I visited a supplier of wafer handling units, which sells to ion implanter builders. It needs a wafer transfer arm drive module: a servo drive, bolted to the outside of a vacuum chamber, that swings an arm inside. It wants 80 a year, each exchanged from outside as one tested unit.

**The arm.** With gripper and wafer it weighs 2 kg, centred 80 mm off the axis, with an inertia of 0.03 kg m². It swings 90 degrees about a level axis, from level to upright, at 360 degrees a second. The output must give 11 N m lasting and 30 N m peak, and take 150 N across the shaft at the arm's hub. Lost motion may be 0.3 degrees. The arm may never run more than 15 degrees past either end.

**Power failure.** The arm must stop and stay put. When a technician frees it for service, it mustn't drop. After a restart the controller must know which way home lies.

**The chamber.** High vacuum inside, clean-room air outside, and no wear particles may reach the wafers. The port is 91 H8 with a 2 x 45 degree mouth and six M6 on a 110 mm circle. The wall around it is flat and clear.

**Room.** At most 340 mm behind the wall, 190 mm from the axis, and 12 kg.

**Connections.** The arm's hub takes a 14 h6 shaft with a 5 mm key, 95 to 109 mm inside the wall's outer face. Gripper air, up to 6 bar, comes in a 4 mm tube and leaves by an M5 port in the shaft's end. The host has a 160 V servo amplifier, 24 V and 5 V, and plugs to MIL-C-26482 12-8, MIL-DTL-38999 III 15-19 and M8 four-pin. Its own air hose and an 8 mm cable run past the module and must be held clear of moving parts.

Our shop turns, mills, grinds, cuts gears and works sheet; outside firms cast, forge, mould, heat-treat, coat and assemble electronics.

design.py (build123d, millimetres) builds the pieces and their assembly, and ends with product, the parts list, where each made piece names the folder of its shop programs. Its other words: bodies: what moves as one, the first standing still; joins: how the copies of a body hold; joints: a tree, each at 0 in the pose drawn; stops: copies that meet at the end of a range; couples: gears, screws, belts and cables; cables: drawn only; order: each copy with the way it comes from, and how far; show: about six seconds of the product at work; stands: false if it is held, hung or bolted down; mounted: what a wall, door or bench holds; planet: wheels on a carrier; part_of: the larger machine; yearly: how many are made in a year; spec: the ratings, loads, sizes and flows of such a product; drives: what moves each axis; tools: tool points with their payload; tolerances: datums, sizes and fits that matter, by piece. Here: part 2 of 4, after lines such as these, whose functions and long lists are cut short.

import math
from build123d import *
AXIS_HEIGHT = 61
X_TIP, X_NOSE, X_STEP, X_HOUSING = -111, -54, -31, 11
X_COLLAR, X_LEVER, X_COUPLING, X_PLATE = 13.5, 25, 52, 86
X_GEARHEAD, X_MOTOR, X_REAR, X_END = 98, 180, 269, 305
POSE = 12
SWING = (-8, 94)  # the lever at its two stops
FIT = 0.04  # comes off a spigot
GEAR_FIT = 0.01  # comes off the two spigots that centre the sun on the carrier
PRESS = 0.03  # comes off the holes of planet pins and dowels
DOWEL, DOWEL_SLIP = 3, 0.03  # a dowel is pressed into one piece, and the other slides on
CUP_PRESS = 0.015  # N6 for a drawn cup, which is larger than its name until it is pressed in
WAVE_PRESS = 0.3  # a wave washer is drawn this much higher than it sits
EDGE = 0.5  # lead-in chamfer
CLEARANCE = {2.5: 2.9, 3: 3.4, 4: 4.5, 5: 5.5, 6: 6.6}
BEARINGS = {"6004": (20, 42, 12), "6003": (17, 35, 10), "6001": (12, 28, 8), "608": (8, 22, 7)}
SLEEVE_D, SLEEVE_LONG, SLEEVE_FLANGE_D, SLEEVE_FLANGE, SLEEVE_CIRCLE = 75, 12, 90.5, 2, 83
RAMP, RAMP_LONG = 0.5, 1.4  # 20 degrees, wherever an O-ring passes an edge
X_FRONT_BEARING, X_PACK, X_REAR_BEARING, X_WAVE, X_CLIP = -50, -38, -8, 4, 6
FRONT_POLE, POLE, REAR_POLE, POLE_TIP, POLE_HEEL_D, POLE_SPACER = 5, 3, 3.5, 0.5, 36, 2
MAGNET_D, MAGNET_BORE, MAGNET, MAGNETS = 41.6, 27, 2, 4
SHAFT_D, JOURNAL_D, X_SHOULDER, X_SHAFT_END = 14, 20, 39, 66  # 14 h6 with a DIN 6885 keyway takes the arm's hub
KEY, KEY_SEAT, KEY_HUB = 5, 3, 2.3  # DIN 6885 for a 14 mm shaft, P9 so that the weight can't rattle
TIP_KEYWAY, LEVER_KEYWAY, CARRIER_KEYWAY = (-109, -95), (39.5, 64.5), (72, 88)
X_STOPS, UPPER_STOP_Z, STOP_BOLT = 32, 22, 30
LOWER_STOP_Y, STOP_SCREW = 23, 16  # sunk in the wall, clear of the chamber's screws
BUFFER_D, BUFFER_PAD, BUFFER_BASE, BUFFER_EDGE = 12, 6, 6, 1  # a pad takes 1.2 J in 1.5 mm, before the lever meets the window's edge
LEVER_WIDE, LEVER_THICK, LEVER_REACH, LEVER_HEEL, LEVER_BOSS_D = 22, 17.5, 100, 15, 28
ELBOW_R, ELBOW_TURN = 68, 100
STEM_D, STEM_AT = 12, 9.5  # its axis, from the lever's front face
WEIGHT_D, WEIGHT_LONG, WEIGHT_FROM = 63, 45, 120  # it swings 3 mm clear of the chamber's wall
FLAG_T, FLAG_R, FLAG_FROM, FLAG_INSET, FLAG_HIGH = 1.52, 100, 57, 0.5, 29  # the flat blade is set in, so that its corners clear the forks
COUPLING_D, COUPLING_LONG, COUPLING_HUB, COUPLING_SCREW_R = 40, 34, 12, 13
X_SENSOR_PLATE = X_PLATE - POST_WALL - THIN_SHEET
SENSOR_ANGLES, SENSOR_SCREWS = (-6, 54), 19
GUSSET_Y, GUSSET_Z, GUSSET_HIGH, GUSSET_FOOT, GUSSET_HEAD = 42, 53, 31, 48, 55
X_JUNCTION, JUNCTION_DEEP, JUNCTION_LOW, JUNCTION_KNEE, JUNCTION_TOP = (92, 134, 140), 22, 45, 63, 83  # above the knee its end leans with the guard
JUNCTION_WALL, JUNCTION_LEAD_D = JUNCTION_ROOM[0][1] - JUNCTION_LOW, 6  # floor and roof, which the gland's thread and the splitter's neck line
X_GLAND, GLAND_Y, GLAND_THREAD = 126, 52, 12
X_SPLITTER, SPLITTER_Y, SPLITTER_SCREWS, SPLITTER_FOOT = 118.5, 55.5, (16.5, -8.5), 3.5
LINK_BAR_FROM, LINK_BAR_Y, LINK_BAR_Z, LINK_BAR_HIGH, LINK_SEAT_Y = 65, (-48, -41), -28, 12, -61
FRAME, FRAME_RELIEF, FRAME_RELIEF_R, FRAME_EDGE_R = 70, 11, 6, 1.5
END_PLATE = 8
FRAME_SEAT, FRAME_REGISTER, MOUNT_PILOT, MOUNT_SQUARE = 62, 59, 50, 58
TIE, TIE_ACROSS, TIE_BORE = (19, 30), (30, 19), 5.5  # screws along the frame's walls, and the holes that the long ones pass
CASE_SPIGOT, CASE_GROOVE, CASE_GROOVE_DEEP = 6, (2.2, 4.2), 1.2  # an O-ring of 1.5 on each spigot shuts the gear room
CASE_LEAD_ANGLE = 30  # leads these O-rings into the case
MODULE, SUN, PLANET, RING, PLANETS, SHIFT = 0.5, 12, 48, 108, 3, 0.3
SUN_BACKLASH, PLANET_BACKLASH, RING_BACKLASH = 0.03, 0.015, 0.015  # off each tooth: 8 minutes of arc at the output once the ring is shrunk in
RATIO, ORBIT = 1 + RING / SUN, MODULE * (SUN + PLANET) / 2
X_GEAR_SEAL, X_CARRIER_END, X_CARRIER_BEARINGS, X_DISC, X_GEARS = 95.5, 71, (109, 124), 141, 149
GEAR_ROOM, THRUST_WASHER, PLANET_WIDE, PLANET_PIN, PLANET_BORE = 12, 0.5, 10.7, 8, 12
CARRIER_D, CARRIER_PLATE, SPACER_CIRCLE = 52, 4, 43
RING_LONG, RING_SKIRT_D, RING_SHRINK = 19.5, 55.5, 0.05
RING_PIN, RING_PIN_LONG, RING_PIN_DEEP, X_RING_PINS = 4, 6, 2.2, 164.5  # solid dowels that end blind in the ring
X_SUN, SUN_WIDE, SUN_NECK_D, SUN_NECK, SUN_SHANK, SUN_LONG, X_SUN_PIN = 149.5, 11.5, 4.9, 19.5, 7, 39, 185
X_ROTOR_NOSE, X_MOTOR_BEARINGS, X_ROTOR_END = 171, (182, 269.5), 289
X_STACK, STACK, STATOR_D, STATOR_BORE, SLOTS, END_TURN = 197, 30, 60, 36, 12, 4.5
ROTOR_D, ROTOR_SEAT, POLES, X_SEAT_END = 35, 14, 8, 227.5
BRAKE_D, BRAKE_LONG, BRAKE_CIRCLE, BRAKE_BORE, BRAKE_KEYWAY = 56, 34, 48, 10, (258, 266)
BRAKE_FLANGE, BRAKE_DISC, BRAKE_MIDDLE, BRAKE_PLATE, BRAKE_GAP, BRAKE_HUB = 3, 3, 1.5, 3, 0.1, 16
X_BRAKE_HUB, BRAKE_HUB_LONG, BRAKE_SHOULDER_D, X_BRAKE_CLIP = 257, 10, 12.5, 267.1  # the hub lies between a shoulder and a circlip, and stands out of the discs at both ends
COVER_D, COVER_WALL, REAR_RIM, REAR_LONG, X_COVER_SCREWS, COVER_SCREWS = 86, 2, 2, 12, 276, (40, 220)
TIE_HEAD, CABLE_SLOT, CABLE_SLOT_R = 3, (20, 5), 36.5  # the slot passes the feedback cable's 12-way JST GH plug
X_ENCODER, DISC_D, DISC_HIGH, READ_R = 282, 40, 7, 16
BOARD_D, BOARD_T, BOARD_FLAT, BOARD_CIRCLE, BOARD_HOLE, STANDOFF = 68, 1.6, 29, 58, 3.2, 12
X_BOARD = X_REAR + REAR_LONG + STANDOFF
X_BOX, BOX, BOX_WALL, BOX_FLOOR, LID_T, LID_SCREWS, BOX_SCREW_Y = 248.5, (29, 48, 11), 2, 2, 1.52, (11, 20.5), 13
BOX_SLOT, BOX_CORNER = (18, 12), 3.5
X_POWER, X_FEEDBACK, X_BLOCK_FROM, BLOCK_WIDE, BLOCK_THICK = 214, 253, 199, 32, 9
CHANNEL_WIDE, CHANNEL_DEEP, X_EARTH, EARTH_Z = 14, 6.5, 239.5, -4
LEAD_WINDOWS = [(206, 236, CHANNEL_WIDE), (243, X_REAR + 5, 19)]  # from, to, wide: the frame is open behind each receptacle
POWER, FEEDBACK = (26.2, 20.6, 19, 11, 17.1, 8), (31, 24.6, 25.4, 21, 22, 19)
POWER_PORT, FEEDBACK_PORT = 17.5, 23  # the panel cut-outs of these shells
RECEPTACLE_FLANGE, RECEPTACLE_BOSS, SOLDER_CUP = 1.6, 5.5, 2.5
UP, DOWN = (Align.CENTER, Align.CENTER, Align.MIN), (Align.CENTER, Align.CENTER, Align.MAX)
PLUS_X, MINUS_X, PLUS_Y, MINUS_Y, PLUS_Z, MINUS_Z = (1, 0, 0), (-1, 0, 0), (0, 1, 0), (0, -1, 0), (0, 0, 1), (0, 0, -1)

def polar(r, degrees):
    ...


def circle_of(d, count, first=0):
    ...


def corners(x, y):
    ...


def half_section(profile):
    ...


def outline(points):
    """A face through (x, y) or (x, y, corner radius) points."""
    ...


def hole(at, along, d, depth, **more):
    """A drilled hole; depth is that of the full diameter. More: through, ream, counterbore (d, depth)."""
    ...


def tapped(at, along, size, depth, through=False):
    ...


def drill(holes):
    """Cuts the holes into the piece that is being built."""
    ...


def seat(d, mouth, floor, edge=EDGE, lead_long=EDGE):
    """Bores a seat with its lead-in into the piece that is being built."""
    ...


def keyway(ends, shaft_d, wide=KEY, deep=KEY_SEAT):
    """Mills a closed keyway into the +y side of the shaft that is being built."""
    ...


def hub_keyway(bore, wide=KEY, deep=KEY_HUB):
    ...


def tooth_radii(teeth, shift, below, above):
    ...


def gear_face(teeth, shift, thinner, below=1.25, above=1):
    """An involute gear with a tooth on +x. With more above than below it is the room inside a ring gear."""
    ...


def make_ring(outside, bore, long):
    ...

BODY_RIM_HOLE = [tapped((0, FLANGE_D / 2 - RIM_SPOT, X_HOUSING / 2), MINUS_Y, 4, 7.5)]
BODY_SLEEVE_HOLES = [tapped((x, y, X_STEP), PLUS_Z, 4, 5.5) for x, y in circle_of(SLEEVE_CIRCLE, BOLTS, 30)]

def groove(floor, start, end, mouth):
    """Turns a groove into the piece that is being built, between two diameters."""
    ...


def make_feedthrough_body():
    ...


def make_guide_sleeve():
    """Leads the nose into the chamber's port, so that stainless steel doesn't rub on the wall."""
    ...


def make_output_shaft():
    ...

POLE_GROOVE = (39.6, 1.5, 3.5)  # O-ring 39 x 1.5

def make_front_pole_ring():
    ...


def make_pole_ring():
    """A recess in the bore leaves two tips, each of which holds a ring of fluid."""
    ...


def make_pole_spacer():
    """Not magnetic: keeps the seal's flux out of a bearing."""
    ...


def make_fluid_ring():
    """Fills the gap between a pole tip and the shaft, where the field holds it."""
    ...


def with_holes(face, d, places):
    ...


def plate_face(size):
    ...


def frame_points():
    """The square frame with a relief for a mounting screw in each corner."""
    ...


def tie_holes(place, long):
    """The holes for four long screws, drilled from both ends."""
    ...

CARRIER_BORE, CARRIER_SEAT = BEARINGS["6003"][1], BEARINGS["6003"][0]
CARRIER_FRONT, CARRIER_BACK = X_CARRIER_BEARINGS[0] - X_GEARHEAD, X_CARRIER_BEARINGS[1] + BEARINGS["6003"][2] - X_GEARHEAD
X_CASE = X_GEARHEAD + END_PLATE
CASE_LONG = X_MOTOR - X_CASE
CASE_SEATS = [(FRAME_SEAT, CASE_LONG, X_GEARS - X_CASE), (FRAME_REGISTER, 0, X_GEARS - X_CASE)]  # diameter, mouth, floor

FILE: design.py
CASE_FRONT_HOLES = [tapped((x, y, 0), PLUS_Z, 4, 11) for x, y in corners(*TIE)]
CASE_TIE_HOLES = tie_holes(TIE_ACROSS, CASE_LONG)
RING_PIN_WAYS = (MINUS_X, MINUS_Y)  # the two dowels come in above the grease: from the far side, and from under the rating plate


def ring_pin_holes(r, z, d, deep, **more):
    return [hole((-r * x, -r * y, z), (x, y, 0), d, deep, through=True, **more) for x, y, _ in RING_PIN_WAYS]


CASE_PIN_HOLES = ring_pin_holes(FRAME / 2, X_RING_PINS - X_CASE, RING_PIN - PRESS, (FRAME - FRAME_SEAT) / 2 + 1, ream=True)


def make_gear_case():
    with BuildPart() as case:
        extrude(outline(frame_points()), amount=CASE_LONG, dir=PLUS_Z)
        for bore in CASE_SEATS:
            seat(*bore, RAMP, RAMP / math.tan(math.radians(CASE_LEAD_ANGLE)))
        drill(CASE_FRONT_HOLES + CASE_TIE_HOLES[0] + CASE_TIE_HOLES[1] + CASE_PIN_HOLES)
    return case.part


DISC_FRONT, DISC_BACK = X_DISC - X_GEARHEAD, X_GEARS - X_GEARHEAD
CARRIER_LAND, CARRIER_THREAD = 15, (CARRIER_FRONT - 5, CARRIER_FRONT - 0.5)  # seal land and M17 x 1 thread
CARRIER_RELIEF = (15.6, CARRIER_THREAD[1], CARRIER_THREAD[1] + 2)
CARRIER_OUTSIDE = [(SHAFT_D - FIT, X_CARRIER_END - X_GEARHEAD, EDGE), (SHAFT_D - FIT, -6), (CARRIER_LAND, -4.5), (CARRIER_LAND, CARRIER_THREAD[0]),
                   (CARRIER_SEAT, CARRIER_THREAD[0], 0.7), (CARRIER_SEAT, CARRIER_BACK), (21, CARRIER_BACK), (21, DISC_FRONT),
                   (CARRIER_D, DISC_FRONT, EDGE), (CARRIER_D, DISC_BACK, EDGE)]
PIN_PLACES, SPACER_PLACES = circle_of(2 * ORBIT, PLANETS), circle_of(SPACER_CIRCLE, PLANETS, 60)
CARRIER_HOLES = [*(hole((x, y, DISC_BACK), MINUS_Z, PLANET_PIN - PRESS, DISC_BACK - DISC_FRONT, through=True, ream=True) for x, y in PIN_PLACES),
                 *(tapped((x, y, DISC_BACK), MINUS_Z, 3, DISC_BACK - DISC_FRONT, True) for x, y in SPACER_PLACES)]


def make_planet_carrier():
    with BuildPart() as carrier:
        revolve(half_section([(0, CARRIER_OUTSIDE[0][1]), *CARRIER_OUTSIDE, (0, DISC_BACK)]), axis=Axis.Z)
        groove(*CARRIER_RELIEF, CARRIER_SEAT + 1)
        keyway([x - X_GEARHEAD for x in CARRIER_KEYWAY], SHAFT_D)
        drill(CARRIER_HOLES)
    return carrier.part


CARRIER_PLATE_OUTSIDE, CARRIER_PLATE_INSIDE = [(CARRIER_D, 0), (CARRIER_D, CARRIER_PLATE, EDGE)], [(14, CARRIER_PLATE), (14, 0)]
CARRIER_PLATE_HOLES = [*(hole((x, y, 0), PLUS_Z, PLANET_PIN + 0.03, CARRIER_PLATE, through=True, ream=True) for x, y in PIN_PLACES),
                       *(hole((x, y, 0), PLUS_Z, CLEARANCE[3], CARRIER_PLATE, through=True) for x, y in SPACER_PLACES)]


def make_carrier_plate():
    with BuildPart() as plate:
        revolve(half_section(CARRIER_PLATE_OUTSIDE + CARRIER_PLATE_INSIDE), axis=Axis.Z)
        drill(CARRIER_PLATE_HOLES)
    return plate.part


SPACER_LONG = X_CARRIER_BEARINGS[1] - X_CARRIER_BEARINGS[0] - BEARINGS["6003"][2]
SPACER_OUTSIDE, SPACER_INSIDE = [(CARRIER_BORE - 0.1, 0, 0.3), (CARRIER_BORE - 0.1, SPACER_LONG, 0.3)], [(30, SPACER_LONG), (30, 0)]


def make_bearing_spacer():
    with BuildPart() as spacer:
        revolve(half_section(SPACER_OUTSIDE + SPACER_INSIDE), axis=Axis.Z)
    return spacer.part


INNER_SPACER_OUTSIDE, INNER_SPACER_INSIDE = [(21, 0, 0.3), (21, SPACER_LONG, 0.3)], [(CARRIER_SEAT + 0.1, SPACER_LONG), (CARRIER_SEAT + 0.1, 0)]


def make_inner_spacer():
    """Lets the ring nut clamp both inner rings without loading the balls."""
    with BuildPart() as spacer:
        revolve(half_section(INNER_SPACER_OUTSIDE + INNER_SPACER_INSIDE), axis=Axis.Z)
    return spacer.part


def make_planet_gear():
    with BuildPart() as planet:
        extrude(gear_face(PLANET, -SHIFT, PLANET_BACKLASH), amount=PLANET_WIDE, dir=PLUS_Z)
        seat(PLANET_BORE - CUP_PRESS, PLANET_WIDE, 0)
    return planet.part


SUN_SLIP, SUN_PIN = 0.02, 2.5  # the shank slides and turns until the spring pin enters; retaining compound takes up its play
SUN_SHANK_PROFILE = [(SUN_NECK_D, SUN_WIDE), (SUN_NECK_D, SUN_NECK - 2), (SUN_SHANK - SUN_SLIP, SUN_NECK), (SUN_SHANK - SUN_SLIP, SUN_LONG, EDGE)]
SUN_PIN_HOLE = [hole((0, SUN_SHANK / 2 + 0.1, X_SUN_PIN - X_SUN), MINUS_Y, SUN_PIN, SUN_SHANK + 0.2, through=True)]


def make_sun_gear():
    with BuildPart() as sun:
        extrude(gear_face(SUN, SHIFT, SUN_BACKLASH), amount=SUN_WIDE, dir=PLUS_Z)
        revolve(half_section([(0, SUN_WIDE), *SUN_SHANK_PROFILE, (0, SUN_LONG)]), axis=Axis.Z)
        drill(SUN_PIN_HOLE)
    return sun.part


RING_ROOM = dict(teeth=RING, shift=-SHIFT, thinner=-RING_BACKLASH, below=1, above=1.25)
RING_BORE = 2 * tooth_radii(RING, -SHIFT, 1, 1.25)[0]
RING_OUTSIDE = [(FRAME_SEAT + RING_SHRINK, 0, EDGE), (FRAME_SEAT + RING_SHRINK, RING_LONG, EDGE)]  # shrunk into the case
RING_INSIDE = [(RING_SKIRT_D, RING_LONG), (RING_SKIRT_D, GEAR_ROOM), (RING_BORE - 0.1, GEAR_ROOM), (RING_BORE - 0.1, 0)]
RING_PIN_HOLES = ring_pin_holes((FRAME_SEAT + RING_SHRINK) / 2, X_RING_PINS - X_GEARS, RING_PIN + 0.1, RING_PIN_DEEP)  # flat-bottomed, with a floor of 1 mm to the gear room


def make_ring_gear():
    with BuildPart() as ring:
        revolve(half_section(RING_OUTSIDE + RING_INSIDE), axis=Axis.Z)
        extrude(gear_face(**RING_ROOM), amount=GEAR_ROOM, dir=PLUS_Z, mode=Mode.SUBTRACT)
        drill(RING_PIN_HOLES)
    return ring.part


# ================================================================ motor
FRONT_SEAT = X_MOTOR_BEARINGS[0] - X_MOTOR
FRONT_LONG = FRONT_SEAT + BEARINGS["6001"][2]
MOTOR_SEAL_D, MOTOR_SEAL_AT = 22, -7
FRONT_OUTSIDE = [(30, MOTOR_SEAL_AT - 1.5, EDGE), (30, -CASE_SPIGOT), (FRAME_SEAT - GEAR_FIT, -CASE_SPIGOT, EDGE), (FRAME_SEAT - GEAR_FIT, 0), (COVER_D, 0), (COVER_D, END_PLATE),
                 (FRAME_REGISTER - FIT, END_PLATE), (FRAME_REGISTER - FIT, FRONT_LONG, 0.3)]
FRONT_INSIDE = [(BEARINGS["6001"][1], FRONT_LONG, EDGE), (BEARINGS["6001"][1], FRONT_SEAT), (MOTOR_SEAL_D, FRONT_SEAT, EDGE), (MOTOR_SEAL_D, MOTOR_SEAL_AT),
                (17, MOTOR_SEAL_AT), (17, MOTOR_SEAL_AT - 1.5)]
FRONT_GROOVE = (FRAME_SEAT - 2 * CASE_GROOVE_DEEP, -CASE_GROOVE[1], -CASE_GROOVE[0])  # O-ring 59 x 1.5
FRONT_HOLES = [tapped((x, y, END_PLATE), MINUS_Z, 4, END_PLATE, True) for x, y in corners(*TIE) + corners(*TIE_ACROSS)]  # through screws, and the gearhead's screws


def make_front_bracket():
    with BuildPart() as bracket:
        revolve(half_section(FRONT_OUTSIDE + FRONT_INSIDE), axis=Axis.Z)
        extrude(outline(frame_points()), amount=FRAME, both=True, mode=Mode.INTERSECT)
        groove(*FRONT_GROOVE, FRAME_SEAT + 1)
        drill(FRONT_HOLES)
    return bracket.part


X_FRAME = X_MOTOR + END_PLATE
FRAME_LONG = X_REAR - X_FRAME
FRAME_SEATS = [(FRAME_SEAT, FRAME_LONG, X_SEAT_END - X_FRAME), (STATOR_D + FIT, X_SEAT_END - X_FRAME, X_STACK - X_FRAME, 0),
               (FRAME_REGISTER, 0, X_STACK - X_FRAME)]
FRAME_TIE_HOLES = tie_holes(TIE, FRAME_LONG)
RECEPTACLE_SCREWS = [(x + dx, z) for x, size in ((X_POWER, POWER), (X_FEEDBACK, FEEDBACK)) for dx, z in corners(size[1] / 2, size[1] / 2)]
FRAME_FAR_HOLES = [*(tapped((FRAME / 2, z, x - X_FRAME), MINUS_X, 3, 8, True) for x, z in RECEPTACLE_SCREWS),
                   tapped((FRAME / 2, EARTH_Z, X_EARTH - X_FRAME), MINUS_X, 3, 5, True)]
FRAME_FAR = Plane((FRAME / 2, 0, -X_FRAME), x_dir=PLUS_Z, z_dir=PLUS_X)
FRAME_TOP = Plane((0, FRAME / 2, X_BOX - X_FRAME), x_dir=PLUS_Z, z_dir=PLUS_Y)
FRAME_TOP_HOLES = [tapped((side * BOX_SCREW_Y, FRAME / 2, X_BOX - X_FRAME), MINUS_Y, 3, 8.5, True) for side in (-1, 1)]


def lead_window(start, end, wide):
    with BuildSketch(FRAME_FAR) as window:
        with Locations(((start + end) / 2, 0)):
            RectangleRounded(end - start, wide, BOX_CORNER)
    return window.sketch


def make_motor_frame():
    with BuildPart() as frame:
        extrude(outline(frame_points()), amount=FRAME_LONG, dir=PLUS_Z)
        for bore in FRAME_SEATS:
            seat(*bore)
        with BuildSketch(FRAME_TOP):  # the brake's leads go up to the terminal box
            RectangleRounded(*BOX_SLOT, BOX_CORNER)
        extrude(amount=-8, mode=Mode.SUBTRACT)
        for window in LEAD_WINDOWS:
            extrude(lead_window(*window), amount=8, dir=MINUS_X, mode=Mode.SUBTRACT)
        drill(FRAME_TIE_HOLES[0] + FRAME_TIE_HOLES[1] + FRAME_FAR_HOLES + FRAME_TOP_HOLES)
    return frame.part


ROTOR_NOSE, ROTOR_END = X_ROTOR_NOSE - X_MOTOR, X_ROTOR_END - X_MOTOR
ROTOR_STEPS = (FRONT_LONG, X_STACK - X_MOTOR, X_STACK + STACK + 1 - X_MOTOR, X_BRAKE_HUB - X_MOTOR, X_MOTOR_BEARINGS[1] - X_MOTOR)
ROTOR_OUTSIDE = [(BEARINGS["6001"][0], ROTOR_NOSE, 0.8), (BEARINGS["6001"][0], ROTOR_STEPS[0]), (16, ROTOR_STEPS[0], 0.3), (16, ROTOR_STEPS[1]),
                 (ROTOR_SEAT - FIT, ROTOR_STEPS[1]), (ROTOR_SEAT - FIT, ROTOR_STEPS[2], EDGE), (BRAKE_SHOULDER_D, ROTOR_STEPS[2]),
                 (BRAKE_SHOULDER_D, ROTOR_STEPS[3], 0.2), (BRAKE_BORE - FIT, ROTOR_STEPS[3]), (BRAKE_BORE - FIT, ROTOR_STEPS[4], 0.2),
                 (BEARINGS["608"][0], ROTOR_STEPS[4]), (BEARINGS["608"][0], ROTOR_END, EDGE)]
ROTOR_CLIP_GROOVE = (9.6, X_BRAKE_CLIP - X_MOTOR, X_BRAKE_CLIP + 1.1 - X_MOTOR)  # DIN 471 for a 10 shaft
ROTOR_SUN_HOLE = [hole((0, 0, ROTOR_NOSE), PLUS_Z, SUN_SHANK, X_SUN + SUN_LONG + 1 - X_ROTOR_NOSE, ream=True)]
ROTOR_PIN_HOLE = [hole((0, 6, X_SUN_PIN - X_MOTOR), MINUS_Y, SUN_PIN, 12, through=True)]
BRAKE_KEY = (3, 1.8)  # DIN 6885: width and depth in the shaft


def make_rotor_shaft():
    with BuildPart() as shaft:
        revolve(half_section([(0, ROTOR_NOSE), *ROTOR_OUTSIDE, (0, ROTOR_END)]), axis=Axis.Z)
        groove(*ROTOR_CLIP_GROOVE, BRAKE_BORE + 1)
        keyway([x - X_MOTOR for x in BRAKE_KEYWAY], BRAKE_BORE, *BRAKE_KEY)
        drill(ROTOR_SUN_HOLE + ROTOR_PIN_HOLE)
    return shaft.part


COVER_BORE = COVER_D - 2 * COVER_WALL
REAR_WAVE = 1.2
REAR_SEAT = X_MOTOR_BEARINGS[1] + BEARINGS["608"][2] + REAR_WAVE - X_REAR
REAR_OUTSIDE = [(FRAME_SEAT - FIT, -2.5, 0.3), (FRAME_SEAT - FIT, 0), (COVER_D, 0, EDGE), (COVER_D, REAR_RIM), (COVER_BORE - 0.1, REAR_RIM), (COVER_BORE - 0.1, REAR_LONG, EDGE)]
REAR_INSIDE = [(14, REAR_LONG), (14, REAR_SEAT), (BEARINGS["608"][1], REAR_SEAT), (BEARINGS["608"][1], 0, EDGE), (BRAKE_D + 1, 0), (BRAKE_D + 1, -2.5)]
BRAKE_SCREWS, BOARD_SCREWS = circle_of(BRAKE_CIRCLE, 3, 30), circle_of(BOARD_CIRCLE, 3, 90)
REAR_HOLES = [*(hole((x, y, REAR_LONG), MINUS_Z, CLEARANCE[4], REAR_LONG, through=True, counterbore=(7.5, REAR_LONG - TIE_HEAD)) for x, y in corners(*TIE)),
              *(hole((x, y, REAR_LONG), MINUS_Z, CLEARANCE[3], REAR_LONG, through=True) for x, y in BRAKE_SCREWS),
              *(tapped((x, y, REAR_LONG), MINUS_Z, 3, 7) for x, y in BOARD_SCREWS)]
REAR_SLOT = Plane((CABLE_SLOT_R, 0, REAR_LONG), x_dir=PLUS_Y, z_dir=PLUS_Z)
REAR_COVER_HOLES = [tapped((*polar(COVER_BORE / 2, a), X_COVER_SCREWS - X_REAR), (*polar(-1, a), 0), 3, 6) for a in COVER_SCREWS]


def make_rear_bracket():
    with BuildPart() as bracket:
        revolve(half_section(REAR_OUTSIDE + REAR_INSIDE), axis=Axis.Z)
        with BuildSketch(REAR_SLOT):
            SlotOverall(*CABLE_SLOT)
        extrude(amount=-REAR_LONG, mode=Mode.SUBTRACT)
        drill(REAR_HOLES + REAR_COVER_HOLES)
    return bracket.part


X_COVER = X_REAR + REAR_RIM
COVER_LONG = X_END - X_COVER
COVER_OUTSIDE = [(COVER_D, 0, 0.3), (COVER_D, COVER_LONG, 1)]
COVER_INSIDE = [(0, COVER_LONG), (0, COVER_LONG - COVER_WALL), (COVER_BORE, COVER_LONG - COVER_WALL), (COVER_BORE, 0, 0.3)]
COVER_HOLES = [hole((*polar(COVER_D / 2, a), X_COVER_SCREWS - X_COVER), (*polar(-1, a), 0), CLEARANCE[3], COVER_WALL + 0.5, through=True) for a in COVER_SCREWS]


def make_encoder_cover():
    with BuildPart() as cover:
        revolve(half_section(COVER_OUTSIDE + COVER_INSIDE), axis=Axis.Z)
        drill(COVER_HOLES)
    return cover.part


def board_face():
    with BuildSketch() as face:
        Circle(BOARD_D / 2)
        with Locations((BOARD_FLAT, 0)):  # the feedback cable passes this flat
            Rectangle(BOARD_D, BOARD_D, align=(Align.MIN, Align.CENTER), mode=Mode.SUBTRACT)
        with Locations(*BOARD_SCREWS):
            Circle(BOARD_HOLE / 2, mode=Mode.SUBTRACT)
    return face.sketch


def make_feedback_board():
    with BuildPart() as board:
        extrude(board_face(), amount=BOARD_T)
    return board.part


BOX_LID_HOLES = [tapped((x, y, BOX[2]), MINUS_Z, 2.5, 5.5) for x, y in corners(*LID_SCREWS)]
BOX_FLOOR_HOLES = [hole((0, side * BOX_SCREW_Y, BOX_FLOOR), MINUS_Z, CLEARANCE[3], BOX_FLOOR, through=True) for side in (-1, 1)]
BOX_ROOM = (BOX[0] - 2 * BOX_WALL, 2 * LID_SCREWS[1] - 6)


def make_terminal_box():
    with BuildPart() as box:
        extrude(plate_face(BOX[:2]), amount=BOX[2])
        with BuildSketch(Plane.XY.offset(BOX_FLOOR)):
            RectangleRounded(*BOX_ROOM, BOX_CORNER)
        extrude(amount=BOX[2], mode=Mode.SUBTRACT)
        with BuildSketch():
            RectangleRounded(*BOX_SLOT, BOX_CORNER)
        extrude(amount=BOX_FLOOR, mode=Mode.SUBTRACT)
        drill(BOX_LID_HOLES + BOX_FLOOR_HOLES)
    return box.part


def lid_face():
    return with_holes(plate_face(BOX[:2]), CLEARANCE[2.5], corners(*LID_SCREWS))


def make_terminal_lid():
    with BuildPart() as lid:
        extrude(lid_face(), amount=LID_T)
    return lid.part


BLOCK_LONG = X_REAR - X_BLOCK_FROM
BLOCK_HOLES = [hole((x - X_BLOCK_FROM, z, 0), MINUS_Z, CLEARANCE[3], BLOCK_THICK, through=True) for x, z in RECEPTACLE_SCREWS]
BLOCK_PORTS = [(X_POWER - X_BLOCK_FROM, POWER_PORT), (X_FEEDBACK - X_BLOCK_FROM, FEEDBACK_PORT)]


def block_face():
    half = BLOCK_WIDE / 2
    return outline([(0, -half, 2), (BLOCK_LONG, -half), (BLOCK_LONG, half), (0, half, 2)])


def make_connector_block():
    """Lies on the motor frame with z = 0; the leads run in its channel."""
    with BuildPart() as block:
        extrude(block_face(), amount=BLOCK_THICK, dir=MINUS_Z)
        with Locations((BLOCK_PORTS[0][0], 0)):
            Box(BLOCK_LONG, CHANNEL_WIDE, CHANNEL_DEEP, align=(Align.MIN, Align.CENTER, Align.MAX), mode=Mode.SUBTRACT)
        for x, d in BLOCK_PORTS:
            with Locations((x, 0)):
                Hole(d / 2)
        drill(BLOCK_HOLES)
    return block.part


# ================================================================ bought: standard parts
HEADS = {"ISO4762": {3: (5.5, 3, 2.5), 4: (7, 4, 3), 5: (8.5, 5, 4), 6: (10, 6, 5)}, "ISO7380": {2.5: (4.7, 1.4, 1.5), 3: (5.7, 1.65, 2), 4: (7.6, 2.2, 2.5), 5: (9.5, 2.75, 3)},
         "ISO4026": {3: (3, 0, 1.5), 5: (5, 0, 2.5), 6: (6, 0, 3)}, "ISO4017": {6: (10, 4, 0)}}  # head, height, key
NUTS = {"ISO4032 M3": (3, 5.5, 2.4), "ISO4032 M4": (4, 7, 3.2), "ISO4032 M5": (5, 8, 4.7), "ISO4032 M6": (6, 10, 5.2)}


def hexagon(flats, z=0):
    with BuildSketch(Plane.XY.offset(z)) as face:
        RegularPolygon(flats / 2, 6, major_radius=False)
    return face.sketch


def make_screw(name, vent=0):
    kind, size = name.split(" M")
    d, long = map(float, size.split("x"))
    head, high, key = HEADS[kind][d]
    top = {"ISO4762": [(head, 0), (head, high, high / 10), (0, high)], "ISO4026": [(0, 0)], "ISO4017": [(0, 0)],
           "ISO7380": [(head, 0), (head, 0.15 * high), (0.91 * head, 0.4 * high), (0.7 * head, 0.75 * high), (0.41 * head, high), (0, high)]}[kind]
    with BuildPart() as screw:
        revolve(half_section([(0, -long), (d, -long, 0.12 * d), (d, 0), *top]), axis=Axis.Z)
        if kind == "ISO4017":
            extrude(hexagon(head), amount=high)
        else:
            extrude(hexagon(key, top[-1][1]), amount=-0.55 * (high or d), mode=Mode.SUBTRACT)
        if vent:
            Hole(vent / 2)
    return screw.part


def make_nut(name):
    d, flats, high = NUTS[name]
    with BuildPart() as nut:
        revolve(half_section([(d, 0), (flats, 0), (1.2 * flats, 0.06 * flats), (1.2 * flats, high - 0.06 * flats), (flats, high), (d, high)]), axis=Axis.Z)
        extrude(hexagon(flats), amount=high, mode=Mode.INTERSECT)
    return nut.part


def make_pin(d, long):
    with BuildPart() as pin:
        revolve(half_section([(0, 0), (d, 0, d / 10), (d, long, d / 20), (0, long)]), axis=Axis.Z)
    return pin.part


def make_spring_pin(d, long):
    wall = d / 5
    with BuildPart() as pin:
        revolve(half_section([(d - 2 * wall, 0), (d - wall, 0), (d, wall), (d, long - wall), (d - wall, long), (d - 2 * wall, long)]), axis=Axis.Z)
        Box(0.12 * d, d, long, align=(Align.CENTER, Align.MAX, Align.MIN), mode=Mode.SUBTRACT)
    return pin.part


def make_inner_ring(name):
    bore, outside, wide = BEARINGS[name]
    return make_ring(bore + 0.32 * (outside - bore), bore, wide)


def make_outer_ring(name):
    """With the balls and shields, which are not drawn."""
    bore, outside, wide = BEARINGS[name]
    inside = bore + 0.32 * (outside - bore) + 0.4
    with BuildPart() as ring:
        revolve(half_section([(inside, 0), (outside, 0, 0.3), (outside, wide, 0.3), (inside, wide)]), axis=Axis.Z)
    return ring.part


def make_o_ring(bore, cord):
    with BuildPart() as ring:
        Torus((bore + cord) / 2, cord / 2)
    return ring.part


def make_key(wide, long):
    with BuildPart() as key:
        with BuildSketch():
            SlotOverall(long, wide)
        extrude(amount=wide)
        chamfer(key.faces().sort_by(Axis.Z)[0].edges() + key.faces().sort_by(Axis.Z)[-1].edges(), 0.06 * wide)
    return key.part


def make_wave_washer(outside, bore, t, high):
    """Fills a room of that height, and is drawn into both faces that it presses."""
    wave = (high + WAVE_PRESS - t) / 2
    rim = lambda d: Edge.make_spline([(*polar(d / 2, a), (high - t) / 2 + wave * math.cos(math.radians(3 * a))) for a in range(0, 360, 10)], periodic=True)
    with BuildPart() as washer:
        extrude(Face.make_surface_from_curves(rim(bore), rim(outside)), amount=t, dir=PLUS_Z)
    return washer.part


def make_circlip(seat_d, t, wide, lug, gap, eye, way):
    """In a bore (way -1) or on a shaft (1); the ring thins toward its lugs."""
    r = seat_d / 2
    eyes = [(side * (gap / 2 + eye), -math.sqrt((r + way * (lug - eye)) ** 2 - (gap / 2 + eye) ** 2)) for side in (-1, 1)]
    with BuildPart() as clip:
        with BuildSketch():
            Circle(r if way < 0 else r + lug)
            with Locations((0, 0.2 * wide * way)):
                Circle(r + way * 0.8 * wide, mode=Mode.SUBTRACT if way < 0 else Mode.INTERSECT)
            with Locations(*eyes):
                Circle(eye * 0.98 if way < 0 else eye * 1.02)
                Circle(eye / 2, mode=Mode.SUBTRACT)
            Circle(r, mode=Mode.INTERSECT if way < 0 else Mode.SUBTRACT)
            Rectangle(gap, seat_d, align=(Align.CENTER, Align.MAX), mode=Mode.SUBTRACT)
        extrude(amount=t)
    return clip.part


def make_lip_seal(d, outside, wide=7):
    """Its open side, with the garter spring, faces +z."""
    room = outside - d
    shell = [(0.93, 0), (1, 0.1), (1, 0.9), (0.93, 1), (0.76, 1), (0.72, 0.95), (0.72, 0.28)]
    lip = [(0.3, 0.28), (0.25, 0.42), (0.3, 0.56), (0.4, 0.62), (0.4, 0.74), (0.3, 0.95), (0.23, 0.95), (0, 0.72), (0.205, 0.28), (0.22, 0)]
    with BuildPart() as seal:
        revolve(half_section([*((d + a * room, b * wide) for a, b in shell), *((d + 2 * a * wide, b * wide) for a, b in lip)]), axis=Axis.Z)
    return seal.part


def make_ring_nut(outside=23, high=4):
    with BuildPart() as nut:
        revolve(half_section([(CARRIER_SEAT, 0), (outside, 0, 0.3), (outside, high, EDGE), (CARRIER_SEAT, high)]), axis=Axis.Z)
        with PolarLocations(outside / 2, 4):
            Box(2.4, 3, high, align=UP, mode=Mode.SUBTRACT)
    return nut.part


NEEDLE_BEARING_BORE = 8  # shaft diameter, inside the needles
NEEDLE_BEARING_OD = 12  # outside diameter, once pressed in
NEEDLE_BEARING_L = 10  # width
NEEDLE_BEARING_NEEDLE = 1.5  # needle diameter
NEEDLE_BEARING_N = 15  # needles
NEEDLE_BEARING_WALL = 0.5  # cup wall


def make_needle_bearing_cup():
    with BuildPart() as cup:
        Cylinder(NEEDLE_BEARING_OD / 2, NEEDLE_BEARING_L)
        fillet(cup.edges().filter_by(GeomType.CIRCLE), 0.8 * NEEDLE_BEARING_WALL)  # drawn and rolled over
        Cylinder(NEEDLE_BEARING_OD / 2 - NEEDLE_BEARING_WALL, NEEDLE_BEARING_L - 2 * NEEDLE_BEARING_WALL, mode=Mode.SUBTRACT)
        Cylinder(NEEDLE_BEARING_BORE / 2 + 0.2 * NEEDLE_BEARING_NEEDLE, NEEDLE_BEARING_L, mode=Mode.SUBTRACT)  # the lips keep the cage in
    return Pos(0, 0, NEEDLE_BEARING_L / 2) * cup.part


def make_needle_bearing_needles():
    middle, room = (NEEDLE_BEARING_BORE + NEEDLE_BEARING_NEEDLE) / 2, NEEDLE_BEARING_L - 2 * NEEDLE_BEARING_WALL
    with BuildPart() as needles:
        Cylinder(middle + 0.25 * NEEDLE_BEARING_NEEDLE, room - 0.2)  # the cage
        Cylinder(middle - 0.2 * NEEDLE_BEARING_NEEDLE, room, mode=Mode.SUBTRACT)
        with PolarLocations(middle, NEEDLE_BEARING_N):
            Cylinder(NEEDLE_BEARING_NEEDLE / 2 - 0.01, room - 0.4 * NEEDLE_BEARING_NEEDLE - 0.6)
    return Pos(0, 0, NEEDLE_BEARING_L / 2) * needles.part


TAG_RING, TAG_T, TAG_WIDE, TAG_EYE_AT = 5.5, 0.3, 3, 10.5


def make_solder_tag():
    with BuildPart() as tag:
        with BuildSketch():
            Circle(TAG_RING / 2)
            SlotCenterPoint((TAG_EYE_AT / 2, 0), (TAG_EYE_AT, 0), TAG_WIDE)
            Circle(1.6, mode=Mode.SUBTRACT)
            with PolarLocations(1.6, 6, 30):  # the teeth between these notches bite through the paint; drawn flat
                Rectangle(1, 0.8, mode=Mode.SUBTRACT)
            with Locations((TAG_EYE_AT, 0)):
                Circle(0.7, mode=Mode.SUBTRACT)
        extrude(amount=TAG_T)
    return tag.part


STANDOFF_FLATS, STANDOFF_THREAD = 5.5, 6  # M3 at both ends


def make_standoff():
    with BuildPart() as standoff:
        revolve(half_section([(0, -STANDOFF_THREAD), (3, -STANDOFF_THREAD, 0.3), (3, -0.75), (2.35, -0.75), (2.35, 0), (6.5, 0, 0.45), (6.5, STANDOFF, 0.45),
                              (3, STANDOFF), (3, STANDOFF - STANDOFF_THREAD), (0, STANDOFF - STANDOFF_THREAD)]), axis=Axis.Z)
        extrude(Rot(0, 0, 30) * hexagon(STANDOFF_FLATS), amount=STANDOFF, both=True, mode=Mode.INTERSECT)
    return standoff.part


# ================================================================ bought: units
COUPLING_SCREW_SEAT = 8  # the screw heads sit this far off the slit

def make_coupling():
    """Steel bellows between two slit hubs with keyways; the screws' heads lie toward -y."""
    waves = [(36 if k % 2 else 29, COUPLING_HUB + k) for k in range(COUPLING_LONG - 2 * COUPLING_HUB + 1)]
    with BuildPart() as coupling:
        revolve(half_section([*waves, *((d - 1.6, z) for d, z in reversed(waves))]), axis=Axis.Z)
        for start in (0, COUPLING_LONG - COUPLING_HUB):
            revolve(half_section([(SHAFT_D, start), (COUPLING_D, start, EDGE), (COUPLING_D, start + COUPLING_HUB, EDGE), (SHAFT_D, start + COUPLING_HUB)]), axis=Axis.Z)
            with Locations((0, 0, start + (1.5 if start else 0))):
                Box(COUPLING_D, 1, COUPLING_HUB - 1.5, align=(Align.MAX, Align.CENTER, Align.MIN), mode=Mode.SUBTRACT)
            middle = start + COUPLING_HUB / 2
            drill([hole((-COUPLING_SCREW_R, -COUPLING_D / 2, middle), PLUS_Y, CLEARANCE[4], COUPLING_D / 2, through=True, counterbore=(7.5, COUPLING_D / 2 - COUPLING_SCREW_SEAT)),
                   hole((-COUPLING_SCREW_R, 0, middle), PLUS_Y, 4, COUPLING_D / 2, through=True)])
        extrude(hub_keyway(SHAFT_D), amount=COUPLING_LONG, mode=Mode.SUBTRACT)
    return coupling.part


def make_buffer_pad():
    """Its face lies on z = 0, and its base above it."""
    with BuildPart() as pad:
        revolve(half_section([(0, 0), (BUFFER_D, 0, BUFFER_EDGE), (BUFFER_D, BUFFER_PAD), (0, BUFFER_PAD)]), axis=Axis.Z)
    return pad.part


TOOTH_WIDE, YOKE, SHOE, COIL = 4.4, 3.5, 1.2, 2.8


def make_stator_stack():
    with BuildPart() as stack:
        with BuildSketch():
            Circle(STATOR_D / 2)
            Circle(STATOR_D / 2 - YOKE, mode=Mode.SUBTRACT)
            Circle(STATOR_BORE / 2 + SHOE)
            with PolarLocations(STATOR_BORE / 2, SLOTS, 180 / SLOTS):  # slot openings
                Rectangle(4 * SHOE, 2, mode=Mode.SUBTRACT)
            with PolarLocations(0, SLOTS):
                Rectangle(STATOR_D / 2 - 1, TOOTH_WIDE, align=(Align.MIN, Align.CENTER))
            Circle(STATOR_BORE / 2, mode=Mode.SUBTRACT)
        extrude(amount=STACK)
    return stack.part


COIL_FROM, COIL_TO = STATOR_BORE / 2 + 2, STATOR_D / 2 - YOKE - 0.7


def make_stator_winding():
    """A coil round each tooth, and the ring that connects them."""
    with BuildPart() as winding:
        with BuildSketch(*[Plane((*polar(COIL_FROM, a), STACK / 2), x_dir=PLUS_Z, z_dir=(*polar(1, a), 0)) for a in range(0, 360, 360 // SLOTS)]):
            RectangleRounded(STACK + 2 * END_TURN, TOOTH_WIDE + 2 * COIL, 4)
            Rectangle(STACK, TOOTH_WIDE, mode=Mode.SUBTRACT)
        extrude(amount=COIL_TO - COIL_FROM)
        with BuildSketch(Plane.XY.offset(STACK + END_TURN - 1)):
            Circle(COIL_TO - 0.5)
            Circle(COIL_FROM + 1.5, mode=Mode.SUBTRACT)
        extrude(amount=2)
    return winding.part


def make_magnet_rotor():
    with BuildPart() as rotor:
        with BuildSketch():
            Circle(ROTOR_D / 2)
            with PolarLocations(ROTOR_D / 2, POLES):  # gaps between the magnets
                Rectangle(6, 1.5, mode=Mode.SUBTRACT)
            Circle(ROTOR_SEAT / 2, mode=Mode.SUBTRACT)
        extrude(amount=STACK)
    return rotor.part


def make_thermistor():
    with BuildPart() as bead:
        Box(3, 5, 1.6, align=UP)
        fillet(bead.edges().filter_by(Axis.Z), 1)
    return bead.part


BRAKE_DISCS = [BRAKE_FLANGE + BRAKE_GAP + k * (BRAKE_DISC + BRAKE_MIDDLE + 2 * BRAKE_GAP) for k in range(2)]  # four lined faces
BRAKE_PLATES = [z + BRAKE_DISC + BRAKE_GAP for z in BRAKE_DISCS]
BRAKE_COIL = BRAKE_PLATES[1] + BRAKE_PLATE
BRAKE_HOLES = [tapped((x, y, 0), MINUS_Z, 3, 10) for x, y in BRAKE_SCREWS]


def make_brake_body():
    """Flange on z = 0, three sleeves, and the coil body with its springs, toward -z."""
    with BuildPart() as body:
        Cylinder(BRAKE_D / 2, BRAKE_FLANGE, align=DOWN)
        revolve(half_section([(0, -BRAKE_COIL), (BRAKE_D, -BRAKE_COIL), (BRAKE_D, -BRAKE_LONG, EDGE), (0, -BRAKE_LONG)]), axis=Axis.Z)
        with Locations(*BRAKE_SCREWS):
            Cylinder(2.75, BRAKE_LONG - 1, align=DOWN)
        Hole(BRAKE_HUB / 2 + 0.5)
        drill(BRAKE_HOLES)
    return body.part


def make_brake_plate(start=BRAKE_PLATES[1], thick=BRAKE_PLATE):
    """Drawn as the coil holds it while the arm moves; without power the springs press it on the rotor."""
    with BuildPart() as plate:
        with BuildSketch(Plane.XY.offset(-start)):
            Circle(BRAKE_D / 2 - 0.5)
            Circle(BRAKE_HUB / 2 + 0.5, mode=Mode.SUBTRACT)
            with Locations(*BRAKE_SCREWS):
                Circle(2.95, mode=Mode.SUBTRACT)
        extrude(amount=-thick)
    return plate.part


def make_brake_middle_plate():
    return make_brake_plate(BRAKE_PLATES[0], BRAKE_MIDDLE)


def make_brake_rotor():
    # The two discs slide on the hub's spline, and are drawn as one with it
    hub_end = X_REAR - X_BRAKE_HUB
    with BuildPart() as rotor:
        with Locations(*[(0, 0, -z) for z in BRAKE_DISCS]):
            Cylinder(BRAKE_CIRCLE / 2 - 3.75, BRAKE_DISC, align=DOWN)
        with Locations((0, 0, -hub_end)):
            Cylinder(BRAKE_HUB / 2, BRAKE_HUB_LONG, align=UP)
        seat(BRAKE_BORE, -hub_end, 0)
        extrude(hub_keyway(BRAKE_BORE, BRAKE_KEY[0], 1.4), amount=-BRAKE_LONG, mode=Mode.SUBTRACT)
    return rotor.part


DISC_HUB_D, DISC_SCREW_AT = 16, 3


def make_encoder_disc():
    bore = BEARINGS["608"][0]
    with BuildPart() as disc:
        revolve(half_section([(bore, 0), (DISC_HUB_D, 0, 0.3), (DISC_HUB_D, DISC_HIGH - 0.8), (DISC_D, DISC_HIGH - 0.8), (DISC_D, DISC_HIGH), (bore, DISC_HIGH)]), axis=Axis.Z)
        drill([hole((0, DISC_HUB_D / 2, DISC_SCREW_AT), MINUS_Y, 3, DISC_HUB_D / 2, through=True)])
    return disc.part


def make_read_head():
    """Hangs under the board, 1 mm above the disc."""
    with BuildPart() as head:
        Box(9, 16, X_BOARD - X_ENCODER - DISC_HIGH - 1, align=DOWN)
        fillet(head.edges().filter_by(Axis.Z), 1)
    return head.part


TERMINALS, TERMINAL_BLOCK = (-6.5, -3, 3, 6.5), (18, 9, 7.5)


def make_terminal_block():
    with BuildPart() as block:
        Box(*TERMINAL_BLOCK, align=UP)
        with Locations((0, 0, TERMINAL_BLOCK[2])):
            CounterBoreHole(1.6, 3, 2.5)
        with BuildSketch(Plane.XZ.offset(TERMINAL_BLOCK[1] / 2)):  # wire entries
            with Locations(*[(x, 3) for x in TERMINALS]):
                Circle(1)
        extrude(amount=-3, mode=Mode.SUBTRACT)
    return block.part


def contact_places(contacts):
    return [*circle_of(9, 6), *circle_of(3.4, 2, 90)] if contacts == 8 else [(0, 0), *circle_of(7.5, 6), *circle_of(15, 12)]


def make_receptacle(flange, screws, barrel, long, boss, contacts):
    with BuildPart() as receptacle:
        with BuildSketch():
            RectangleRounded(flange, flange, 2.5)
            with Locations(*corners(screws / 2, screws / 2)):
                Circle(1.6, mode=Mode.SUBTRACT)
        extrude(amount=RECEPTACLE_FLANGE)
        Cylinder(barrel / 2, RECEPTACLE_FLANGE + long, align=UP)
        Cylinder(boss / 2, RECEPTACLE_BOSS, align=DOWN)
        with BuildSketch(Plane.XY.offset(RECEPTACLE_FLANGE + long)):  # the mouth, with its key
            Circle(barrel / 2 - 1.5)
            with Locations((0, barrel / 2 - 1.5)):
                Rectangle(2, 2, mode=Mode.SUBTRACT)
        extrude(amount=-9, mode=Mode.SUBTRACT)
        with BuildSketch(Plane.XY.offset(RECEPTACLE_FLANGE + long - 9)):
            with Locations(*contact_places(contacts)):
                Circle(0.5)
        extrude(amount=6)
        with Locations(*[(x, y, -RECEPTACLE_BOSS) for x, y in contact_places(contacts)]):
            Cylinder(0.8, SOLDER_CUP, align=DOWN)
    return receptacle.part


def make_cap(bore, long, rim, tab=0):
    """A push-on dust cap, closed at z = 0; a large one has a pull tab at its mouth."""
    # It is about 0.3 smaller when free, and is drawn as stretched on
    with BuildPart() as cap:
        revolve(half_section([(0, 0), (bore, 0), (bore, -long), (bore + 1.2, -long), (rim - 2, -0.5), (rim, -0.5), (rim, 1.2, 0.3), (0, 1.2)]), axis=Axis.Z)
        if tab:
            with BuildSketch(Plane.XY.offset(-long)):
                with Locations((-tab / 2, 0)):
                    SlotOverall(tab, 13)
                Circle(bore / 2, mode=Mode.SUBTRACT)
            extrude(amount=1)
    return cap.part


SENSOR_BASE, SENSOR_HIGH, SENSOR_SLOT = 3, 15, 5


def make_photosensor():
    """A fork on a foot with two screw holes; the flag passes along y, and the cable leaves through the foot."""
    with BuildPart() as sensor:
        with BuildSketch():
            SlotOverall(SENSOR_SCREWS + 7, 7)
            with Locations((-SENSOR_SCREWS / 2, 0), (SENSOR_SCREWS / 2, 0)):
                Circle(1.6, mode=Mode.SUBTRACT)
        extrude(amount=SENSOR_BASE)
        Box(13, 14, 2 * SENSOR_BASE, align=UP)
        Box(13, 6.4, SENSOR_HIGH, align=UP)
        with Locations((0, 0, 2 * SENSOR_BASE)):
            Box(SENSOR_SLOT, 14, SENSOR_HIGH, align=UP, mode=Mode.SUBTRACT)
    return sensor.part


SPLITTER_AXIS, SPLITTER_BASE, SOCKET_D, SOCKET_HIGH = 5.5, 7.5, 8, 13
SPLITTER_LOBE = [(7, 0), (7, 5.5), (10.5, 5.5, 0.8), (10.5, 13.5, 0.6), (9.2, 13.5), (9.2, 21.5)]  # diameter, from the middle


def make_splitter():
    """A moulded T: a round lobe on each side of the host's M8 plug, and two feet; both leads leave through a neck under it."""
    with BuildPart() as splitter:
        revolve(Plane((0, 0, SPLITTER_AXIS), z_dir=PLUS_X) * half_section([(0, 0), *SPLITTER_LOBE, (0, SPLITTER_LOBE[-1][1])]), axis=Axis((0, 0, SPLITTER_AXIS), PLUS_X))
        fillet(splitter.faces().sort_by(Axis.X)[-1].edges(), 3)
        with BuildSketch():
            Rectangle(SPLITTER_SCREWS[0], SPLITTER_BASE, align=(Align.MIN, Align.CENTER))
            SlotCenterPoint((SPLITTER_SCREWS[0], SPLITTER_SCREWS[1] / 2), SPLITTER_SCREWS, SPLITTER_BASE)
            with Locations(SPLITTER_SCREWS):
                Circle(1.6, mode=Mode.SUBTRACT)
        extrude(amount=SPLITTER_FOOT)
        mirror(about=Plane.YZ)
        Cylinder(SOCKET_D / 2, SOCKET_HIGH, align=UP)
        Cylinder(JUNCTION_LEAD_D / 2 - 0.1, JUNCTION_WALL, align=DOWN)
        with BuildSketch(Plane.XY.offset(SOCKET_HIGH)):  # the mouth, with its four pins
            Circle(SOCKET_D / 2 - 1.2)
            with Locations(*circle_of(3.4, 4, 45)):
                Circle(0.5, mode=Mode.SUBTRACT)
        extrude(amount=-5, mode=Mode.SUBTRACT)
    return splitter.part


GLAND_FLATS, GLAND_HIGH, GLAND_BORE, GLAND_LEADS = 15, 22, 7.8, 1.3


def make_cable_gland():
    """Its thread points to -z. Body, seal with two holes and dome nut are drawn as one"""
    with BuildPart() as gland:
        revolve(half_section([(0, GLAND_HIGH), (0, 12), (GLAND_BORE, 12), (GLAND_BORE, -JUNCTION_WALL), (GLAND_THREAD, -JUNCTION_WALL, 0.7), (GLAND_THREAD, 0), (12.4, 0), (12.4, 7), (14.4, 7), (14.4, GLAND_HIGH)]), axis=Axis.Z)
        fillet(gland.faces().sort_by(Axis.Z)[-1].edges(), 3)
        for z, high in ((0, 5), (6, 8)):
            extrude(with_holes(hexagon(GLAND_FLATS), GLAND_THREAD, [(0, 0)]).moved(Pos(0, 0, z)), amount=high)
        with Locations((-GLAND_LEADS, 0), (GLAND_LEADS, 0)):
            Cylinder(1.05, GLAND_HIGH, align=UP, mode=Mode.SUBTRACT)
    return gland.part


ELBOW_HEX, ELBOW_BODY, ELBOW_HIGH, ELBOW_REACH, ELBOW_BORE, TUBE = (8, 4), 10.5, 12, 18.5, 2.5, 4
ELBOW_AXIS = Plane((0, 0, ELBOW_HIGH), z_dir=PLUS_X)


def make_air_elbow():
    """Its M5 stud points to -z, and the tube goes in from +x."""
    with BuildPart() as elbow:
        Cylinder(2.5, 4, align=DOWN)
        extrude(hexagon(ELBOW_HEX[0]), amount=ELBOW_HEX[1])
        with Locations((0, 0, ELBOW_HEX[1])):
            Cylinder(ELBOW_BODY / 2 - 0.5, ELBOW_HIGH - ELBOW_HEX[1], align=UP)
        revolve(ELBOW_AXIS * half_section([(0, -ELBOW_BODY / 2), (ELBOW_BODY, -ELBOW_BODY / 2, 2), (ELBOW_BODY, ELBOW_REACH - 2.2, 0.6), (TUBE + 2, ELBOW_REACH - 2.2),
                                           (TUBE + 2, ELBOW_REACH - 5.5), (TUBE + 4, ELBOW_REACH - 5.5), (TUBE + 4, ELBOW_REACH - 8), (TUBE + 0.2, ELBOW_REACH - 8),
                                           (TUBE + 0.2, 3.5), (0, 3.5)]), axis=Axis(ELBOW_AXIS.origin, PLUS_X))
        with Locations(ELBOW_AXIS):
            Cylinder(ELBOW_BORE / 2, ELBOW_REACH, align=UP, mode=Mode.SUBTRACT)
        with Locations((0, 0, ELBOW_HIGH + 1)):
            Cylinder(ELBOW_BORE / 2, 2 * ELBOW_HIGH, align=DOWN, mode=Mode.SUBTRACT)
    return elbow.part


def make_release_ring():
    with BuildPart() as ring:
        revolve(ELBOW_AXIS * half_section([(TUBE + 0.2, ELBOW_REACH - 7), (TUBE + 2, ELBOW_REACH - 7), (TUBE + 3.5, ELBOW_REACH - 5.5), (TUBE + 2, ELBOW_REACH - 5.5),
                                           (TUBE + 2, ELBOW_REACH - 1.2), (ELBOW_BODY, ELBOW_REACH - 1.2), (ELBOW_BODY, ELBOW_REACH, 0.3), (TUBE + 0.2, ELBOW_REACH)]), axis=Axis(ELBOW_AXIS.origin, PLUS_X))
    return ring.part


CLIP_D, CLIP_WIDE, CLIP_T, CLIP_SCREW, CLIP_END = 8, 12, 1.2, 10, 15


def make_cable_clip():
    """Its legs lie on z = 0, and the cable runs along y above x = 0."""
    with BuildPart() as clip:
        with BuildSketch(Plane.XZ):
            with Locations((0, CLIP_D / 2 + CLIP_T)):
                Circle(CLIP_D / 2 + CLIP_T)
            Rectangle(CLIP_END, 2 * CLIP_T, align=Align.MIN)
            with Locations((0, CLIP_D / 2 + CLIP_T)):
                Circle(CLIP_D / 2, mode=Mode.SUBTRACT)
        extrude(amount=CLIP_WIDE / 2, both=True)
        with Locations((CLIP_SCREW, 0)):
            Hole(2.65)
    return clip.part


# ================================================================ places
def point(x, y, z):
    """A place in the product, with z counted from the axis."""
    return [x, y, AXIS_HEIGHT + z]


def on_axis(x, turn=0):
    return Location(Plane(point(x, 0, 0), x_dir=PLUS_Y, z_dir=PLUS_X)) * Rot(0, 0, turn)


def facing(x, y, z, way, along=None):
    """A frame at that place with its z toward way."""
    return Location(Plane(point(x, y, z), x_dir=along, z_dir=way))


def in_holes(place, holes, above=0):
    """A screw's place over each hole of a piece."""
    return [place * Location(Plane(Vector(h["at"]) - Vector(h["along"]) * above, z_dir=-Vector(h["along"]))) for h in holes]


def key_place(ends, turn, shaft_d=SHAFT_D, deep=KEY_SEAT):
    return on_axis(sum(ends) / 2, turn) * Location(Plane((0, shaft_d / 2 - deep, 0), x_dir=PLUS_Z, z_dir=PLUS_Y))


def stop_tip(angle, offset):
    """How far from the axis a buffer's face stands when the lever leans on its rim at that angle."""
    return (LEVER_WIDE / 2 + (offset + BUFFER_D / 2 - BUFFER_EDGE) * math.sin(math.radians(angle))) / math.cos(math.radians(angle))


FLIP, RADIAL = Rot(180, 0, 0), Rot(0, 90, 0)
ROTOR_TURN = (RATIO * POSE + 180 / SUN) % (360 / SUN)
LEVER, COLLAR, CARRIER = on_axis(X_LEVER, POSE), on_axis(X_COLLAR, POSE), on_axis(X_GEARHEAD, POSE)
ELBOW = LEVER * Pos(ELBOW_R, 0) * Rot(0, 0, ELBOW_TURN) * FLIP
PLANET_ANGLES = [POSE + 360 * k / PLANETS for k in range(PLANETS)]
PLANET_AXES = [on_axis(X_GEARS) * Pos(*polar(ORBIT, a)) * Rot(0, 0, a * (1 - RING / PLANET)) for a in PLANET_ANGLES]
PLANET_AT = (GEAR_ROOM - PLANET_WIDE) / 2
X_POLES = X_PACK + POLE_SPACER
X_MAGNETS = [X_POLES + FRONT_POLE + k * (MAGNET + POLE) for k in range(MAGNETS)]
X_POLES_END = X_MAGNETS[-1] + MAGNET + REAR_POLE
MAGNET_PLACES = [on_axis(x + MAGNET) * FLIP if k % 2 else on_axis(x) for k, x in enumerate(X_MAGNETS)]  # north on +z: like poles face each other across each pole ring
SENSORS = [on_axis(X_SENSOR_PLATE, a) * Pos(FLAG_R, 0) * FLIP for a in SENSOR_ANGLES]
SENSOR_HOLES = [sensor * Pos(side * SENSOR_SCREWS / 2, 0) for sensor in SENSORS for side in (-1, 1)]
BLOCK_FACE, BOX_AT = FRAME / 2 + BLOCK_THICK, facing(X_BOX, 0, FRAME / 2, PLUS_Z, PLUS_X)
GUSSET_AT, SPLITTER_AT = facing(X_PLATE, GUSSET_Y, GUSSET_Z, MINUS_Y, PLUS_X), Pos(point(X_SPLITTER, SPLITTER_Y, JUNCTION_TOP))
STEM, WEIGHT = LEVER * Pos(0, 0, STEM_AT) * Rot(-90, 0, 0), LEVER * Pos(WEIGHT_FROM, 0, STEM_AT) * RADIAL
LINK_Z = LINK_BAR_Z + LINK_BAR_HIGH
STOPS = [facing(X_STOPS, -stop_tip(SWING[1] - 90, UPPER_STOP_Z), UPPER_STOP_Z, MINUS_Y), facing(X_STOPS, LOWER_STOP_Y, -stop_tip(-SWING[0], LOWER_STOP_Y), MINUS_Z)]
STOP_TIP = BUFFER_PAD + 0.5  # a screw's tip stands this far behind the buffer's face
X_GREASE = X_GEARS + RING_LONG
POWER_CAP, FEEDBACK_CAP, SOCKET_CAP = (POWER[2], 8.5, 23), (FEEDBACK[2], 14, 31, 27), (SOCKET_D, 3.5, 11.5)

SLEEVE_SCREW, SLEEVE_VENT = "ISO7380 M4x6", 1  # vented, so that its blind hole traps no air in the chamber
SCREWS = {"Housing screw": "ISO4762 M5x40", "Plate screw": "ISO4762 M5x16", "Bonding screw": "ISO7380 M4x6", "Air plug, thread sealant": "ISO4026 M5x5",
          "Fork screw, thread lock": "ISO7380 M5x20", "Weight screw, thread lock": "ISO4762 M6x45", "Splitter screw": "ISO7380 M3x8",
          "Collar screw": "ISO4762 M6x20", "Stop bolt": f"ISO4017 M6x{STOP_BOLT}", "Stop screw, thread lock": f"ISO4026 M6x{STOP_SCREW}", "Flag screw, thread lock": "ISO7380 M3x6", "Coupling screw": "ISO4762 M4x16",
          "Gearhead screw": "ISO4762 M5x16", "Case screw": "ISO4762 M4x12", "Carrier screw, thread lock": "ISO4762 M3x20", "Through screw": "ISO4762 M4x90",
          "Motor screw": "ISO4762 M4x85", "Brake screw, thread lock": "ISO4762 M3x20", "Disc set screw, thread lock": "ISO4026 M3x4", "Board screw": "ISO7380 M3x6", "Cover screw": "ISO4762 M3x6",
          "Box screw": "ISO7380 M3x8", "Terminal screw": "ISO7380 M3x12", "Lid screw": "ISO7380 M2.5x6", "Earth screw": "ISO7380 M3x4",
          "Receptacle screw": "ISO4762 M3x16", "Post screw": "ISO4762 M3x10", "Bracket bolt": "ISO4762 M4x16",
          "Sensor screw": "ISO4762 M3x10", "Junction screw": "ISO7380 M3x10", "Link bar screw": "ISO4762 M4x16", "Link screw": "ISO7380 M3x10", "Link pin": "ISO4762 M5x14"}
LOCK_NUTS = {"Stop nut": "ISO4032 M6", "Bracket nut": "ISO4032 M4", "Sensor nut": "ISO4032 M3", "Link nut": "ISO4032 M5"}

if __name__ == "__main__":
    screw = {name: make_screw(size) for name, size in SCREWS.items()}
    nut = {name: make_nut(size) for name, size in LOCK_NUTS.items()}
    inner, outer = ({name: make(name) for name in BEARINGS} for make in (make_inner_ring, make_outer_ring))
    pole, magnet, fluid = make_pole_ring(), make_ring(MAGNET_D, MAGNET_BORE, MAGNET), make_fluid_ring()
    planet, cup, needles, planet_pin = make_planet_gear(), make_needle_bearing_cup(), make_needle_bearing_needles(), make_pin(PLANET_PIN, 24)
    thrust_washer, spacer, ring_pin = make_ring(14, PLANET_PIN + 0.1, THRUST_WASHER), make_ring(6, 3.2, GEAR_ROOM), make_pin(RING_PIN, RING_PIN_LONG)
    air_ring, standoff, sensor, dowel = make_o_ring(JOURNAL_D, 1.5), make_standoff(), make_photosensor(), make_pin(DOWEL, 8)
    sleeve_screw, pole_spacer, clip = make_screw(SLEEVE_SCREW, SLEEVE_VENT), make_pole_spacer(), make_cable_clip()
    buffer_pad, buffer_base = make_buffer_pad(), make_ring(BUFFER_D, 6, BUFFER_BASE)
    assembly = Compound(children=[
        on_axis(0) * make_feedthrough_body(),  # Feedthrough body-1
        on_axis(X_STEP) * make_guide_sleeve(),  # Guide sleeve-1
        *[place * sleeve_screw for place in in_holes(on_axis(0), BODY_SLEEVE_HOLES, SLEEVE_FLANGE)],  # Sleeve screw
        on_axis(-1.25) * make_o_ring(88, 2.5),  # Chamber O-ring-1
        in_holes(on_axis(0), BODY_RIM_HOLE)[0] * screw["Bonding screw"],  # Bonding screw-1
        on_axis(0, POSE) * make_output_shaft(),  # Output shaft-1
        *[on_axis(x) * outer["6004"] for x in (X_FRONT_BEARING, X_REAR_BEARING)],  # Output bearing outer ring
        *[on_axis(x) * inner["6004"] for x in (X_FRONT_BEARING, X_REAR_BEARING)],  # Output bearing inner ring
        *[on_axis(x) * pole_spacer for x in (X_PACK, X_POLES_END)],  # Pole spacer
        on_axis(X_POLES) * make_front_pole_ring(),  # Front pole ring-1
        on_axis(X_POLES + sum(POLE_GROOVE[1:]) / 2) * make_o_ring(39, 1.5),  # Pole pack O-ring-1
        *[place * magnet for place in MAGNET_PLACES],  # Ring magnet
        *[on_axis(x + MAGNET) * pole for x in X_MAGNETS[:-1]],  # Pole ring
